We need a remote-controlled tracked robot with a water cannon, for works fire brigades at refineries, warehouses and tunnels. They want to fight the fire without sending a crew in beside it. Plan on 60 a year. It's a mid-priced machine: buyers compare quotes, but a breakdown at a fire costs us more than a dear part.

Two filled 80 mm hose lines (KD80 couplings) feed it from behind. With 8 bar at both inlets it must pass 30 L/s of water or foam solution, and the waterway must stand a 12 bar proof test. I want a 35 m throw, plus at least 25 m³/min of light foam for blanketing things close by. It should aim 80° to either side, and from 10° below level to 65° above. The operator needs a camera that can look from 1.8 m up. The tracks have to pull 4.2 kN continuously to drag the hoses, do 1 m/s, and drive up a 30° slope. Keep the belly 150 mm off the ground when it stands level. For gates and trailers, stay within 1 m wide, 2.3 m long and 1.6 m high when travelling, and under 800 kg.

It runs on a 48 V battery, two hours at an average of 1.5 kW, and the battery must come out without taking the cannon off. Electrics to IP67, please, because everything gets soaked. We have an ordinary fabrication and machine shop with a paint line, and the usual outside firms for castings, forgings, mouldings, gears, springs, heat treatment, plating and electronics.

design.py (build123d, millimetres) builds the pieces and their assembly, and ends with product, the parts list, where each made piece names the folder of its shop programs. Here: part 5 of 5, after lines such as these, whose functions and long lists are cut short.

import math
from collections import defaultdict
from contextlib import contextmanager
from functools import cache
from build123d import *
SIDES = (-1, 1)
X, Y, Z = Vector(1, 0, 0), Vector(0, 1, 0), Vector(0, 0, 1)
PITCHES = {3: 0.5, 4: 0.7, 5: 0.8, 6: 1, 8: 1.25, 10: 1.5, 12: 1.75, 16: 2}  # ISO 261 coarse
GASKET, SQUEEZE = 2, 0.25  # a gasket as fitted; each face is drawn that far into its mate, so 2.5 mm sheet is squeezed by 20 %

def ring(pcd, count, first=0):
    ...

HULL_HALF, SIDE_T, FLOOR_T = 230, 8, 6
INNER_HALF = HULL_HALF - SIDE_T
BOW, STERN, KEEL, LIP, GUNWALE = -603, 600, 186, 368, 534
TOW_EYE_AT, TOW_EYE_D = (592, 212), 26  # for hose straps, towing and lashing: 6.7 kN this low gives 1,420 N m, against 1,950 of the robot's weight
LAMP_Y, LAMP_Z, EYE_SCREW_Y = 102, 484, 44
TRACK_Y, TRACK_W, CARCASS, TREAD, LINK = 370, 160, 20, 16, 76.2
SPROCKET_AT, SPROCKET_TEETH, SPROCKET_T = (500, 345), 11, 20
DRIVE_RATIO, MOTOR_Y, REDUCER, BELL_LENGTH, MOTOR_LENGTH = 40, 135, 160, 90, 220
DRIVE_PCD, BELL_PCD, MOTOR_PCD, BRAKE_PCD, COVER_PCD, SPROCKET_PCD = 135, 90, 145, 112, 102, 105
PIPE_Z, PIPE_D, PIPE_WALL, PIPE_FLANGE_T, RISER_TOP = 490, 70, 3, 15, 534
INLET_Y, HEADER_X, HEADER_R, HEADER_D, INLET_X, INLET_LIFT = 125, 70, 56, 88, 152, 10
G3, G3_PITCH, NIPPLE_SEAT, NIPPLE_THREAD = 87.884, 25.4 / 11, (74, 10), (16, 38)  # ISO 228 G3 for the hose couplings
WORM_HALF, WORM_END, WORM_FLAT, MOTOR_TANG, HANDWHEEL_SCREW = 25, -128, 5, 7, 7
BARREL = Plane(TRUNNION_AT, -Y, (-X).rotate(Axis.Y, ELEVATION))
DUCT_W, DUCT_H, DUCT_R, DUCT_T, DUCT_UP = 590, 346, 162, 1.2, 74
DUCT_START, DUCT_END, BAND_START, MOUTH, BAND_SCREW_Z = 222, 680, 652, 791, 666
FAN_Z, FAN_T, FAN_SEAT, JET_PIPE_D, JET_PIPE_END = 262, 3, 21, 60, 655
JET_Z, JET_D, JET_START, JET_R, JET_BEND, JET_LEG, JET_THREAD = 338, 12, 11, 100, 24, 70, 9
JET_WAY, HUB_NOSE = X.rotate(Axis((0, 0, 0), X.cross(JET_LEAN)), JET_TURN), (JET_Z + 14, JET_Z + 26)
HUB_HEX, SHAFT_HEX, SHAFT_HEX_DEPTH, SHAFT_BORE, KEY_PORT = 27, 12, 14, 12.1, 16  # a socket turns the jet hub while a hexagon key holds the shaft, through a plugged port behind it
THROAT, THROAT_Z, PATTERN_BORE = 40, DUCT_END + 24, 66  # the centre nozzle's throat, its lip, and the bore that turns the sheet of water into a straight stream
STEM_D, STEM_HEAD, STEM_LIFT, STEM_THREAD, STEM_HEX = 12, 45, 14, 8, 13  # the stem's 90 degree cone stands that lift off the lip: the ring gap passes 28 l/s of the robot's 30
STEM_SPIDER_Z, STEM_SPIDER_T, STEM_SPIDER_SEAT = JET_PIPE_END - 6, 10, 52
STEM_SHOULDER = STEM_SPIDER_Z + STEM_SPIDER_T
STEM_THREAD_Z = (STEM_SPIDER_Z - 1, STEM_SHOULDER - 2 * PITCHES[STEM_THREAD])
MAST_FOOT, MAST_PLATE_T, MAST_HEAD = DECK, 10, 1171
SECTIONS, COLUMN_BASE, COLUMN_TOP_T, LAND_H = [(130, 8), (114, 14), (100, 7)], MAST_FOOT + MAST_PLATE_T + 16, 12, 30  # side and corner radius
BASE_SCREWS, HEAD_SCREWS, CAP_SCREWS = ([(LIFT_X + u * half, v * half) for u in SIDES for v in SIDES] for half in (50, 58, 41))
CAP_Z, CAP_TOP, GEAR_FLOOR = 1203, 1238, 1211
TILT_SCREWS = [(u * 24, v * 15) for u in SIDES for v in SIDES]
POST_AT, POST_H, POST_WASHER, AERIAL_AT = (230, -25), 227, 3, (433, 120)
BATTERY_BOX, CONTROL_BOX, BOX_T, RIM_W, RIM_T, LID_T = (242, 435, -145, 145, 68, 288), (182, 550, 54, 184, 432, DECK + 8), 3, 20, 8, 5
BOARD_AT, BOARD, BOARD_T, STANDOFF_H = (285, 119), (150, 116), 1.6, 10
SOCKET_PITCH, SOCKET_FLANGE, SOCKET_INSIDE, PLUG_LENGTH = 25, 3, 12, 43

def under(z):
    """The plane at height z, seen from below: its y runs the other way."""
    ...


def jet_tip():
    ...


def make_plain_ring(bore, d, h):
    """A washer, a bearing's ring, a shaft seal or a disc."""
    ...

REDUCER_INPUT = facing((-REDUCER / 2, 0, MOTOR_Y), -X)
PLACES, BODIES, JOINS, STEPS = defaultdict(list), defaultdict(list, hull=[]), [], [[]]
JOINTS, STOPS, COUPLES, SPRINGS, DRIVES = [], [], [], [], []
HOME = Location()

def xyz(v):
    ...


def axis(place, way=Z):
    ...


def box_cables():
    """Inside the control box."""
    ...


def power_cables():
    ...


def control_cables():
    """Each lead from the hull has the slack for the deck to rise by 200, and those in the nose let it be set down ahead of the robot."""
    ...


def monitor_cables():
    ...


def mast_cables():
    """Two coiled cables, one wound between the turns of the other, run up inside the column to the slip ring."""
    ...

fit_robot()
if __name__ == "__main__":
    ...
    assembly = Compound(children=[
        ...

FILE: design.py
        *[at * make_plain_ring(13, 24, 2.5) for at in PLACES["Washer M12"]],  # Washer M12
    ])

    YELLOW, GREY, DARK, BLACK, OLIVE, GOLD = "#e6c31a paint", "#747d80 paint", "#34363a paint", "#1b1c1e paint", "#4d452e paint", "#a08d5c zinc"
    S235, S355, C45, CRMO, SS = "mild steel S235", "structural steel S355", "steel C45", "alloy steel 42CrMo4", "stainless steel 304"
    AL, AL_SHEET, AL_CAST, EPDM = "aluminium 6061-T6", "aluminium 5052-H32", "aluminium A356", "rubber EPDM"
    made = [
        (S235, DARK, "Bulkhead, Service cover, Deck frame, Floor rail, Cross member, Nose bar, Outrigger, Tension lug"),
        (S235, DARK, "Battery post, Battery trough, Battery floor, Battery roof, Battery rim, Battery lid"),
        (S235, DARK, "Mast foot, Mast head, Shroud tie"),
        (S235, GREY, "Hull floor, Mast cover"),
        (S235, YELLOW, "Deck, Deck doubler, Left fairing, Right fairing, Fairing post, Hood, Nose plate, Nose hatch, Stop shelf, Left shroud, Right shroud"),
        (S235, YELLOW, "Control trough, Control front, Control back, Control rim, Control lid"),
        (S235, BLACK, "Cable post"),
        (S355, DARK, "Hull side, Slider pad, Axle boss, Stop pin, Stop web, Slider guide, Idler slider, Spring seat, Bearing housing, Bearing cover"),
        (S355, OLIVE, "Swing arm, Front arm, Pivot tube, Spring lever, Spring shelf, Stop sector, Front stop sector"),
        (C45, GOLD, "Hub cap, Pivot cap, Roller cap, Axle washer, Axle spacer, Bearing sleeve, Sprocket hub"),
        (C45, "blackened steel", "Sprocket, Pan pinion, Pan gear"),
        (CRMO, "blackened steel", "Pivot shaft, Wheel axle, Roller axle, Drive shaft"),
        (CRMO, "nickel", "Worm"),
        (CRMO, DARK, "Idler axle"),
        ("spring steel", "#173f40 paint", "Road spring, Front spring"),
        ("phosphor bronze", "bronze", "Pivot bush"),
        (AL, "#26272a anodised", "Road wheel, Roller, Nozzle, Pan base, Pan spindle, Bell housing, Tilt boss"),
        (AL, "#8d7f55 anodised", "Idler"),
        (AL, YELLOW, "Pedestal, Gear case, Case lid, Trunnion ring, Lower tee, Upper tee, Slew neck, Outlet neck, Inlet nipple"),
        (AL, GREY, "Mast cap, Mast sill, Camera housing, Camera front, Camera back"),
        (AL, "#f0f0f4 paint", "Lens bezel"),
        (AL_SHEET, GREY, "Camera yoke"),
        (AL_SHEET, YELLOW, "Worm cap"),
        (AL_SHEET, "#9aa0a4 anodised", "Fan"),
        (AL_CAST, YELLOW, "Monitor elbow, Inlet manifold"),
        (SS, "stainless steel", "Main pipe, Riser, Riser spigot, Pipe flange, Jet pipe, Pipe end, Stem spider, Seal backing, Fan spacer, Jet hub, Jet arm, Fan shroud, Baffle plate, Net ring, Sensor post, Pan spacer, Tilt trunnion"),
        ("stainless steel 420", "stainless steel", "Fan shaft"),
        (SS, "blackened steel", "Nozzle stem"),
        (SS, "chrome", "Duct half, Band half, Band bead"),
        (SS, YELLOW, "Barrel flange, Feed tube, Turbine housing"),
        (SS, "#3a3f4c paint", "Mouth rim, Rear rim, Spider plate"),
        (SS, "#565b66 paint", "Foam net"),
        ("rubber NR", "black rubber", "Wheel tyre, Idler tyre"),
        (EPDM, "black rubber", "Deck gasket, Battery gasket, Control gasket, Service gasket, Outlet gasket"),
        ("FR4", "green plastic", "Control board"),
    ]
    pieces = {name: {"folder": name.lower().replace(" ", "_"), "material": material, "finish": finish} for material, finish, names in made for name in names.split(", ")}
    pieces["Idler"]["folder"] = pieces["Road wheel"]["folder"]
    pieces["Band half"]["inside"] = pieces["Duct half"]["inside"] = "#3d4658 paint"

    def thread(male, d, pitch, start, length, way=-Z):
        return {"male": male, "d": d, "pitch": pitch, "from": xyz(start), "to": xyz(Vector(start) + way * length)}

    def tappings(d, face, spots, depth):
        return [thread(False, d, PITCHES[d], (face * Pos(*spot)).position, depth, -axis(face)) for spot in spots]

    def bought(name, finish, grams, material="steel", threads=None, **more):
        return {"bought": name, "finish": finish, "material": material, "grams": grams, **({"threads": threads} if threads else {}), **more}

    for name, threads in {
        "Inlet nipple": [thread(True, G3, G3_PITCH, (0, 0, NIPPLE_THREAD[1]), NIPPLE_THREAD[1] - NIPPLE_THREAD[0])],
        "Pipe end": [thread(True, 48, 2, (0, 0, THROAT_Z), 19)],
        "Stem spider": [thread(False, STEM_THREAD, PITCHES[STEM_THREAD], (0, 0, STEM_SHOULDER), STEM_SPIDER_T)],
        "Nozzle stem": [thread(True, STEM_THREAD, PITCHES[STEM_THREAD], (0, 0, STEM_THREAD_Z[1]), STEM_THREAD_Z[1] - STEM_THREAD_Z[0])],  # set in thread locker
        "Nozzle": [thread(False, 48, 2, (0, 0, THROAT_Z), THROAT_Z - DUCT_END - DUCT_T)],
        "Fan shaft": [thread(True, 20, 1.5, (0, 0, FAN_Z + 24), 18)],
        "Jet hub": [thread(False, 20, 1.5, (0, 0, FAN_Z + 28), 25)],
        "Jet arm": [thread(True, JET_D, 1, jet_tip().position, JET_THREAD, -JET_WAY)],
        "Sensor post": [thread(True, 20, 1.5, (0, 0, -2.5), 11.5 + POST_WASHER), thread(True, 20, 1.5, (0, 0, POST_H + 14), 11)],
    }.items():
        pieces[name]["threads"] = threads

    standards = {"Cap screw": "ISO4762", "Button screw": "ISO7380", "Sunk screw": "ISO10642", "Hex bolt": "ISO4017", "Set screw": "ISO4026",
                 "Nut": "ISO4032", "Clinch nut": "CLINCH", "Washer": "ISO7089", "Dowel": "ISO2338", "O-ring": "ORING"}
    pieces |= {name: {"bought": f"{standards[kind]} {size}", **({"material": EPDM} if kind == "O-ring" else {"finish": "stainless steel"})}
               for name in PLACES for kind, _, size in [name.rpartition(" ")] if kind in standards}
    pieces["Clinch nut M5"] = bought("self-clinching nut M5 for stainless sheet from 1 mm, type SP, of hardened stainless steel", "stainless steel", 0.7, "stainless steel", [thread(False, 5, PITCHES[5], (0, 0, 2), 2.9)])
    kinds = {"7004": "angular contact ", "6005": "stainless (440C) "}
    for size, grams in (("7004", 66), ("6005", 80), ("6205", 0), ("6804", 0), ("6805", 0), ("6210", 460), ("61916", 400)):
        metal = "stainless steel" if size == "6005" else "steel"
        for which in ("inner", "outer"):
            pieces[f"Bearing {size} {which}"] = bought(f"sealed {kinds.get(size, '')}ball bearing {size}-2RS", metal, grams / 2, metal) if grams else {"bought": f"BEARING {size}"}
    gland = lambda d, grams: bought(f"brass cable gland M{d} x 1.5, IP68", "nickel", grams, "brass", [thread(True, d, 1.5, (0, 0, 0), 9)])
    reducer = "right-angle bevel planetary gearbox 160, 40:1, 650 N m, hollow output 45"
    motor = "flameproof brushless motor 48 V 3 kW, 3000 rpm, 9.5 N m, with Hall sensors"
    brake = "spring-applied holding brake 23 N m, 24 V 30 W, bore 19"
    slew_motor = "flameproof gear motor 24 V 100 W, 50 rpm, 14 N m, with multi-turn absolute encoder"
    elevation_motor = "flameproof gear motor 24 V 100 W, 50 rpm, 14 N m, long neck, with multi-turn absolute encoder"
    column = "flameproof three-section lifting column 130 x 130, self-locking lead screws, 24 V 40 W, 500 N, 20 mm/s, stroke 690, with wipers, cable way, end switches and height sensor"
    slip_ring = "capsule slip ring 12.5, eight 2 A rings and 100 Mbit Ethernet"
    socket = lambda name: bought(f"{name} bulkhead socket, M12 x 1 coupling, M16 x 1.5 in the wall, IP68", "nickel", 22, "brass",
                                 [thread(True, 16, 1.5, (0, 0, 0), SOCKET_INSIDE), thread(True, 12, 1, (0, 0, SOCKET_FLANGE + 9), 9)])
    lead_plug = lambda name: bought(f"{name} cable plug, M12 x 1 coupling, IP68", "black plastic", 18, "PA6-GF30", [thread(False, 12, 1, (0, 0, 10), 10)])
    keyed, ethernet = "keyed (A, L or Y coded, to 16 A)", "X coded Ethernet"
    pan_motor = "planetary gear motor 36 mm, 24 V 8 W, 16 rpm, 2 N m, with multi-turn absolute encoder on RS-485"
    tilt_motor = "worm gear motor 24 V 10 W, 5 rpm, 3.5 N m, 58 x 40, with absolute encoder on RS-485"
    lamp, eye, stop = "LED head lamp 24 V 10 W, M36, IP68", "Ethernet driving camera with laser range finder 24 V 5 W, IP68", "flameproof mushroom stop button in a die-cast box, 2 NC, IP67"
    pieces |= {
        "Track": bought("flame-retardant rubber track 160 x 76.2 x 41, steel cord and cores", "#2b2a2a rubber", 41000, "rubber"),
        "Reducer case": bought(reducer, DARK, 19000, "cast iron", tappings(10, Pos(0, 0, INNER_HALF), ring(DRIVE_PCD, 6), 22) + tappings(8, REDUCER_INPUT, ring(BELL_PCD, 4), 16)),
        "Reducer input": bought(reducer, "steel", 350), "Reducer output": bought(reducer, "steel", 2500),
        "Coupling": bought("jaw coupling 24/32, 60 N m, keyed bores 24 with set screws", "aluminium", 350, "aluminium"),
        "Motor stator": bought(motor, BLACK, 10500, "aluminium", tappings(6, Pos(0, 0, MOTOR_LENGTH), ring(BRAKE_PCD, 3, 30), 14)), "Motor rotor": bought(motor, "steel", 4500),
        "Brake": bought(brake, "zinc steel", 3000, threads=tappings(4, Pos(0, 0, 48), ring(48, 2), 10)), "Brake disc": bought(brake, "steel", 180),
        "Motor encoder": bought("magnetic encoder 5 V, 4096 counts", "black plastic", 60, "aluminium"),
        "Encoder magnet": {"bought": "MAGNET 10x3"},
        "Slew motor": bought(slew_motor, BLACK, 3200, "aluminium"), "Slew motor shaft": bought(slew_motor, "steel", 70),
        "Elevation motor": bought(elevation_motor, "#2a2c32 paint", 4200, "aluminium"), "Elevation motor shaft": bought(elevation_motor, "steel", 70),
        "Worm wheel": bought("throated worm wheel, module 2.5, 50 teeth, one start, centrifugally cast CuSn12Ni2, bore 80 with two keyways", "bronze", 2300, "phosphor bronze"),
        "Worm shim": bought("shim ring DIN 988 30 x 42, 0.8 to 1.2 thick as measured", "steel", 5),
        "Column outer": bought(column, "aluminium", 8200, "aluminium", tappings(8, Location(under(MAST_FOOT + MAST_PLATE_T)), BASE_SCREWS, 16) + tappings(5, Pos(0, 0, MAST_HEAD), HEAD_SCREWS, 14)),
        "Column middle": bought(column, "aluminium", 3800, "aluminium"),
        "Column inner": bought(column, "aluminium", 2600, "aluminium", tappings(6, Pos(0, 0, CAP_Z), CAP_SCREWS, COLUMN_TOP_T)),
        "Slip ring": bought(slip_ring, "black plastic", 10, "PC"), "Slip ring rotor": bought(slip_ring, "black plastic", 3, "PC"),
        "Pan motor": bought(pan_motor, "zinc steel", 400, threads=tappings(3, HOME, ring(28, 4, 45), 8)), "Pan motor shaft": bought(pan_motor, "steel", 20),
        "Tilt motor": bought(tilt_motor, "zinc steel", 360, threads=tappings(4, HOME, TILT_SCREWS, 12)), "Tilt motor shaft": bought(tilt_motor, "steel", 20),
        "Handwheel": bought("handwheel 80, bore 12", "black plastic", 70, "aluminium", [thread(False, 5, PITCHES[5], (11, 0, HANDWHEEL_SCREW), 5.5, -X)]),
        "Hose inlet": bought("KD80 fire hose coupling with ball swivel, strainer and check valve, G3 female, 16 bar", "#232428 anodised", 2600, "aluminium",
                             [thread(False, G3, G3_PITCH, (0, 0, NIPPLE_THREAD[1] + GASKET), NIPPLE_THREAD[1] + GASKET - NIPPLE_THREAD[0])]),
        "Spray nozzle": bought("full cone spray nozzle 60 degrees, 0.44 l/s at 8 bar, M12 x 1 female", "stainless steel", 22, "stainless steel", [thread(False, JET_D, 1, (0, 0, 0), JET_THREAD - 1)]),
        "Port plug": bought("socket pipe plug M16 x 1.5, with thread sealant", "stainless steel", 14, "stainless steel", [thread(True, KEY_PORT, 1.5, (0, 0, 0), 12)]),
        "Cooling nozzle": bought("deflector flat spray nozzle 130 degrees, 0.08 l/s at 8 bar, M8 x 1", "stainless steel", 8, "stainless steel", [thread(True, 8, 1, (0, 0, 0), 8)]),
        "Bilge valve": bought("scupper valve M30 x 1.5 with an unsprung silicone umbrella, opens at 1 mbar, shut by water from outside", "stainless steel", 45, "stainless steel", [thread(True, 30, 1.5, (0, 0, 0), FLOOR_T)]),
        "Bilge probe": bought("potted float switch for bilge water, 24 V 10 mA, IP68", "black plastic", 20, "PVC"),
        "Battery vent": bought("battery burst valve M32 x 1.5 with breather membrane, opens at 0.1 bar, IP68", "nickel", 40, "aluminium", [thread(True, 32, 1.5, (0, 0, 0), 9)]),
        "Coupling gasket": bought("flat gasket 86 x 66 x 2.5 for G3", "black rubber", 7, EPDM),
        "Drain plug": bought("socket pipe plug DIN 906 M12 x 1.5, with thread sealant", "stainless steel", 6, "stainless steel", [thread(True, 12, 1.5, (0, 0, 0), 8)]),
        "Lamp": bought(lamp, "#8c8f92 anodised", 90, "aluminium", [thread(True, 36, 1.5, (0, 0, 0), 32)]), "Lamp lens": bought(lamp, "#23201e plastic", 10, "glass"),
        "Lamp nut": bought("lock nut M36 x 1.5", "nickel", 25, "brass", [thread(False, 36, 1.5, (0, 0, 6), 6)]),
        "Nose camera": bought(eye, "#8c8f92 anodised", 380, "aluminium", tappings(4, HOME, [(side * EYE_SCREW_Y, 0) for side in SIDES], 10)),
        "Nose camera lens": bought(eye, "#15151c plastic", 4, "glass"),
        "Camera module": bought("1080p infrared zoom Ethernet camera module 24 V 6 W", "#1c1a38 plastic", 330, "aluminium", tappings(4, HOME, ring(104, 4, 45), 6)),
        "Camera window": bought("toughened glass window 62 x 4", "clear", 30, "glass"),
        "Battery pack": bought("ternary lithium battery 51.8 V 60 Ah with BMS protection and thermistors, slide-in case", "#2456a0 plastic", 22000, "aluminium"),
        "Battery dock": bought("blind-mate drawer connector, two poles of 300 A and six signal contacts, floating, with a sealed flange, IP67", "black plastic", 260, "PA6-GF30"),
        "Battery slide": bought("epoxy glass laminate strip 200 x 20 x 2", "green plastic", 15, "FR4"),
        "Battery pad": bought("self-adhesive cellular rubber pad 160 x 60 x 10", "black rubber", 16, EPDM),
        "Inverter": bought("brushless motor drive 48 V, 80 A, 160 A peak, CAN, with brake output, IP67", "aluminium", 1900, "aluminium"),
        "Contactor": bought("sealed DC contactor 250 A with precharge, 24 V coil, IP67", "black plastic", 450, "PA6-GF30"),
        "Main fuse": bought("fuse 250 A 80 V in a sealed holder, IP67", "black plastic", 150, "PA6-GF30"),
        "Branch fuses": bought("sealed fuse block 80 V with two fuses of 20 A and a minus bar, IP67", "black plastic", 120, "PA6-GF30"),
        "Converter": bought("DC-DC converter 48 V to 24 V, 600 W, 720 W peak", "aluminium", 600, "aluminium"),
        "Radio": bought("data and video radio 24 V 12 W with Ethernet switch", "#3a3c40 anodised", 380, "aluminium"),
        "Isolator": bought("battery isolator switch 300 A 60 V, M30", "red plastic", 220, "PA6-GF30", [thread(True, 30, 1.5, (0, 0, 0), 10)]),
        "Charging socket": bought("charging socket 60 V 30 A with cap, M30", "nickel", 110, "brass", [thread(True, 30, 1.5, (0, 0, 0), 10)]),
        "Stop box": bought(stop, YELLOW, 380, "aluminium"), "Stop button": bought(stop, "red plastic", 30, "PC"),
        "Gas sensor": bought("flameproof gas, temperature and humidity sensor 24 V 3 W", "#26272b paint", 750, "aluminium", [thread(False, 20, 1.5, (0, 0, 16), 16)]),
        "Aerial": bought("whip aerial 725 mm on an M16 bulkhead base", "#3a3a3e paint", 160, "stainless steel", [thread(True, 16, 1.5, (0, 0, 0), 8)]),
        "Gland M12": gland(12, 14), "Gland M16": gland(16, 22), "Gland M32": gland(32, 90),
        "Lead socket": socket(keyed), "Video socket": socket(ethernet), "Lead plug": lead_plug(keyed), "Video plug": lead_plug(ethernet),
        "Socket nut": bought("slotted ring nut M16 x 1.5", "nickel", 4, "brass", [thread(False, 16, 1.5, (0, 0, 4), 4)]),
        "Post washer": bought("rubber sealing washer 20 x 58 x 3.5", "black rubber", 10, EPDM),
        "Post nut": bought("thin nut M20 x 1.5", "stainless steel", 25, "stainless steel", [thread(False, 20, 1.5, (0, 0, 8), 8)]),
        "Standoff": bought("hexagon standoff M3 x 10, male and female", "nickel", 2, "brass", [thread(True, 3, 0.5, (0, 0, 0), BOX_T), thread(False, 3, 0.5, (0, 0, STANDOFF_H), 7)]),
        "Grommet": bought("split rubber grommet 8 x 14 x 2", "black rubber", 1, EPDM),
        "Cable bush": bought("split rubber cable bush 10 x 28 x 13", "black rubber", 8, EPDM),
        "Cable plug": bought("split rubber cable plug 14 x 12, for a 6 mm cable", "black rubber", 2, EPDM),
        "Shaft seal 60": bought("rotary shaft seal 60 x 80 x 8, double lip", "black rubber", 32, "rubber NBR"),
        "Shaft seal 90": bought("lip seal 90 x 100 x 4, for slow and swivelling shafts", "black rubber", 12, "rubber NBR"),
        "Shaft seal 12": bought("rotary shaft seal DIN 3760 AS 12 x 24 x 7, stainless spring", "black rubber", 4, "rubber NBR"),
        "Fan seal": bought("rotary shaft seal DIN 3760 AS 25 x 47 x 7, stainless spring", "black rubber", 14, "rubber FKM"),
        "Shaft seal 25": bought("PTFE lip rotary shaft seal 25 x 40 x 7 for water, 25 bar at 5 m/s", "black rubber", 14, "rubber FKM"),
        "Shaft seal 24": bought("lip seal G 24 x 32 x 4", "black rubber", 2, "rubber NBR"), "Shaft seal 28": bought("lip seal G 28 x 37 x 4", "black rubber", 3, "rubber NBR"),
        "Key 14x9x56": bought("parallel key DIN 6885 A 14 x 9 x 56", "steel", 52), "Key 12x8x40": bought("parallel key DIN 6885 A 12 x 8 x 40", "steel", 28),
        "Key 5x5x10": bought("parallel key DIN 6885 A 5 x 5 x 10", "steel", 2),
        "Circlip 20": bought("shaft circlip DIN 471 20 x 1.2", "blackened steel", 1.3, "spring steel", flexible=True),
        "Circlip 25": bought("shaft circlip DIN 471 25 x 1.2", "blackened steel", 1.9, "spring steel", flexible=True),
        "Circlip 80": bought("shaft circlip DIN 471 80 x 2.5", "blackened steel", 27, "spring steel", flexible=True),
        "Bore circlip 47": bought("bore circlip DIN 472 47 x 1.75", "stainless steel", 6, "stainless spring steel 301", flexible=True),
    }
    # Rails: 48 V, 140 A rated and 225 A for seconds, from the battery through its dock, the 250 A fuse and the contactor to both inverters, and back through the isolator (50 mm2 red and black, linked left to right).
    #   The fuse block hangs on the main fuse, and its minus bar returns through the isolator (6 mm2). One 20 A fuse feeds the converter, the other guards the charging socket, each by a twin cable of 2.5 mm2.
    #   24 V, 25 A from the converter to the board (4 mm2), behind a 30 A fuse: 18 A with every load at its rating, 26 A with both monitor motors at their peak. 5 V and 3.3 V, 0.5 A on the board.
    #   24 V motor rail, 16 A, through the board's stop relay: slew 10 A fuse, elevation 10 A fuse, mast 5 A and brakes 5 A (2.5 A drawn), all melting fuses, which heat hardly derates. Every other plug has a self-resetting fuse of its own.
    # Track motors: each its inverter, 3 x 16 mm2 with the Hall lines (orange). Brakes and encoders: that inverter's brake output and 5 V input, own cables. Inverters: CAN and the brakes' 24 V from plug "drives", linked.
    # Slew and elevation motors with their encoders: bridges on plugs "slew" and "elevation", 2 x 1.5 mm2 and CAN. The controller reads each bridge's current, and limits it to 9.5 A, which is 500 N m.
    # Lifting column: a bridge, and an input for its height sensor, on plug "lift".
    # Pan and tilt motors, their absolute encoders and the mast camera: two bridges, 24 V and RS-485 on plug "head", by a coiled cable, the slip ring and the pan spindle.
    # Video: each camera has an Ethernet lead (blue) to the radio's switch, by sockets "nose video" and "mast video". Above the slip ring the mast's runs in one cable with the camera's supply.
    # Stop button: plug "stop". One contact is in series with the contactor's coil on plug "coil", which cuts the track drives. The other holds the stop relay, which cuts all five bridges and lets the brakes close.
    # Lamps: plug "lamps". Nose camera: "nose". Gas sensor: "gas", through its post. Leak switch: "bilge". Battery management: "battery". Radio: "radio", and its own lead to the aerial. There is no fan motor: water turns the fans.
    cables = power_cables() + box_cables() + control_cables() + monitor_cables() + mast_cables()
    product = {
        "name": "Tracked foam firefighting and reconnaissance robot",
        "yearly": 60,
        "pieces": pieces,
        "bodies": dict(BODIES),
        "joins": JOINS,
        "joints": JOINTS,
        "stops": STOPS,
        "couples": COUPLES,
        "springs": SPRINGS,
        "drives": DRIVES,
        "rolls": {"along": [-1, 0, 0], "wheels": []},  # it rolls on its tracks, and no wheel touches the floor
        "cables": cables,
        "order": [{"put": STEPS[0][0]["put"]}, *STEPS[0][1:]],
        "tools": [{"on": "Nozzle-1", "at": xyz(BARREL.from_local_coords((0, 0, DUCT_END + 100))), "payload_kg": 3}],  # it carries nothing but the water in the barrel, whose stream pushes back with 800 N
        "show": [{"move": {"roll": SPROCKET_TEETH * LINK, "left track": 360, "right track": 360}, "seconds": 1.4},
                 {"move": {"mast lift": 600, "camera pan": 50, "camera tilt": -15, "slew": 45, "elevation": -20}, "seconds": 1.4},
                 {"move": {"slew": -45, "elevation": 25, "camera pan": -50, "camera tilt": 35, "left fan": 1440, "right fan": 1440}, "seconds": 2.2},
                 {"move": {"slew": 0, "elevation": 0, "camera pan": 0, "camera tilt": 0, "mast lift": 0, "left fan": 2160, "right fan": 2160}, "seconds": 1.4}],
        "spec": {"grams": 660000,
                 "size": [None, 2 * TRACK_Y + TRACK_W, None], "volts": 48, "watts": 1500, "ip": 67, "run_hours": 2,  # watts: the mean while it drives; ip: of the hull and each electric unit, as the nose and the mast are drained wet bays
                 "flows": [{"of": "water", "bar": 8, "litres_per_second": 30,  # the rated flow of water or foam solution, with that pressure at both inlets
                            "in": [STERN + INLET_X + 30, -INLET_Y, PIPE_Z], "out": xyz(BARREL.from_local_coords((0, 0, DUCT_END + 80))), "bore": 10}],  # bore: the width of the nozzle's ring gap; its feed is 50 or more all the way
                 "loads": [{"in": name, "bar": 12} for name in ("Inlet manifold-1", "Main pipe-1", "Monitor elbow-1", "Barrel flange-1", "Feed tube-1", "Jet pipe-1", "Pipe end-1")]
                          + [{"on": "Pipe end-1", "newtons": 1400, "way": xyz(-BARREL.z_dir)}]  # for strength: the stream's recoil with the whole 8 bar at the nozzle
                          + [{"on": f"Hose inlet-{k}", "newtons": 3350, "way": [1, 0, 0]} for k in (1, 2)]  # for strength: a filled hose that snags. It has to tow 4.2 kN continuously, by straps to the low eyes
                          + [{"on": f"Hull side-{k}", "newtons": 3350, "way": [1, 0, 0], "at": [TOW_EYE_AT[0] + TOW_EYE_D / 2, side * (HULL_HALF - SIDE_T / 2), TOW_EYE_AT[1]]} for k, side in enumerate(SIDES, 1)]},
    }
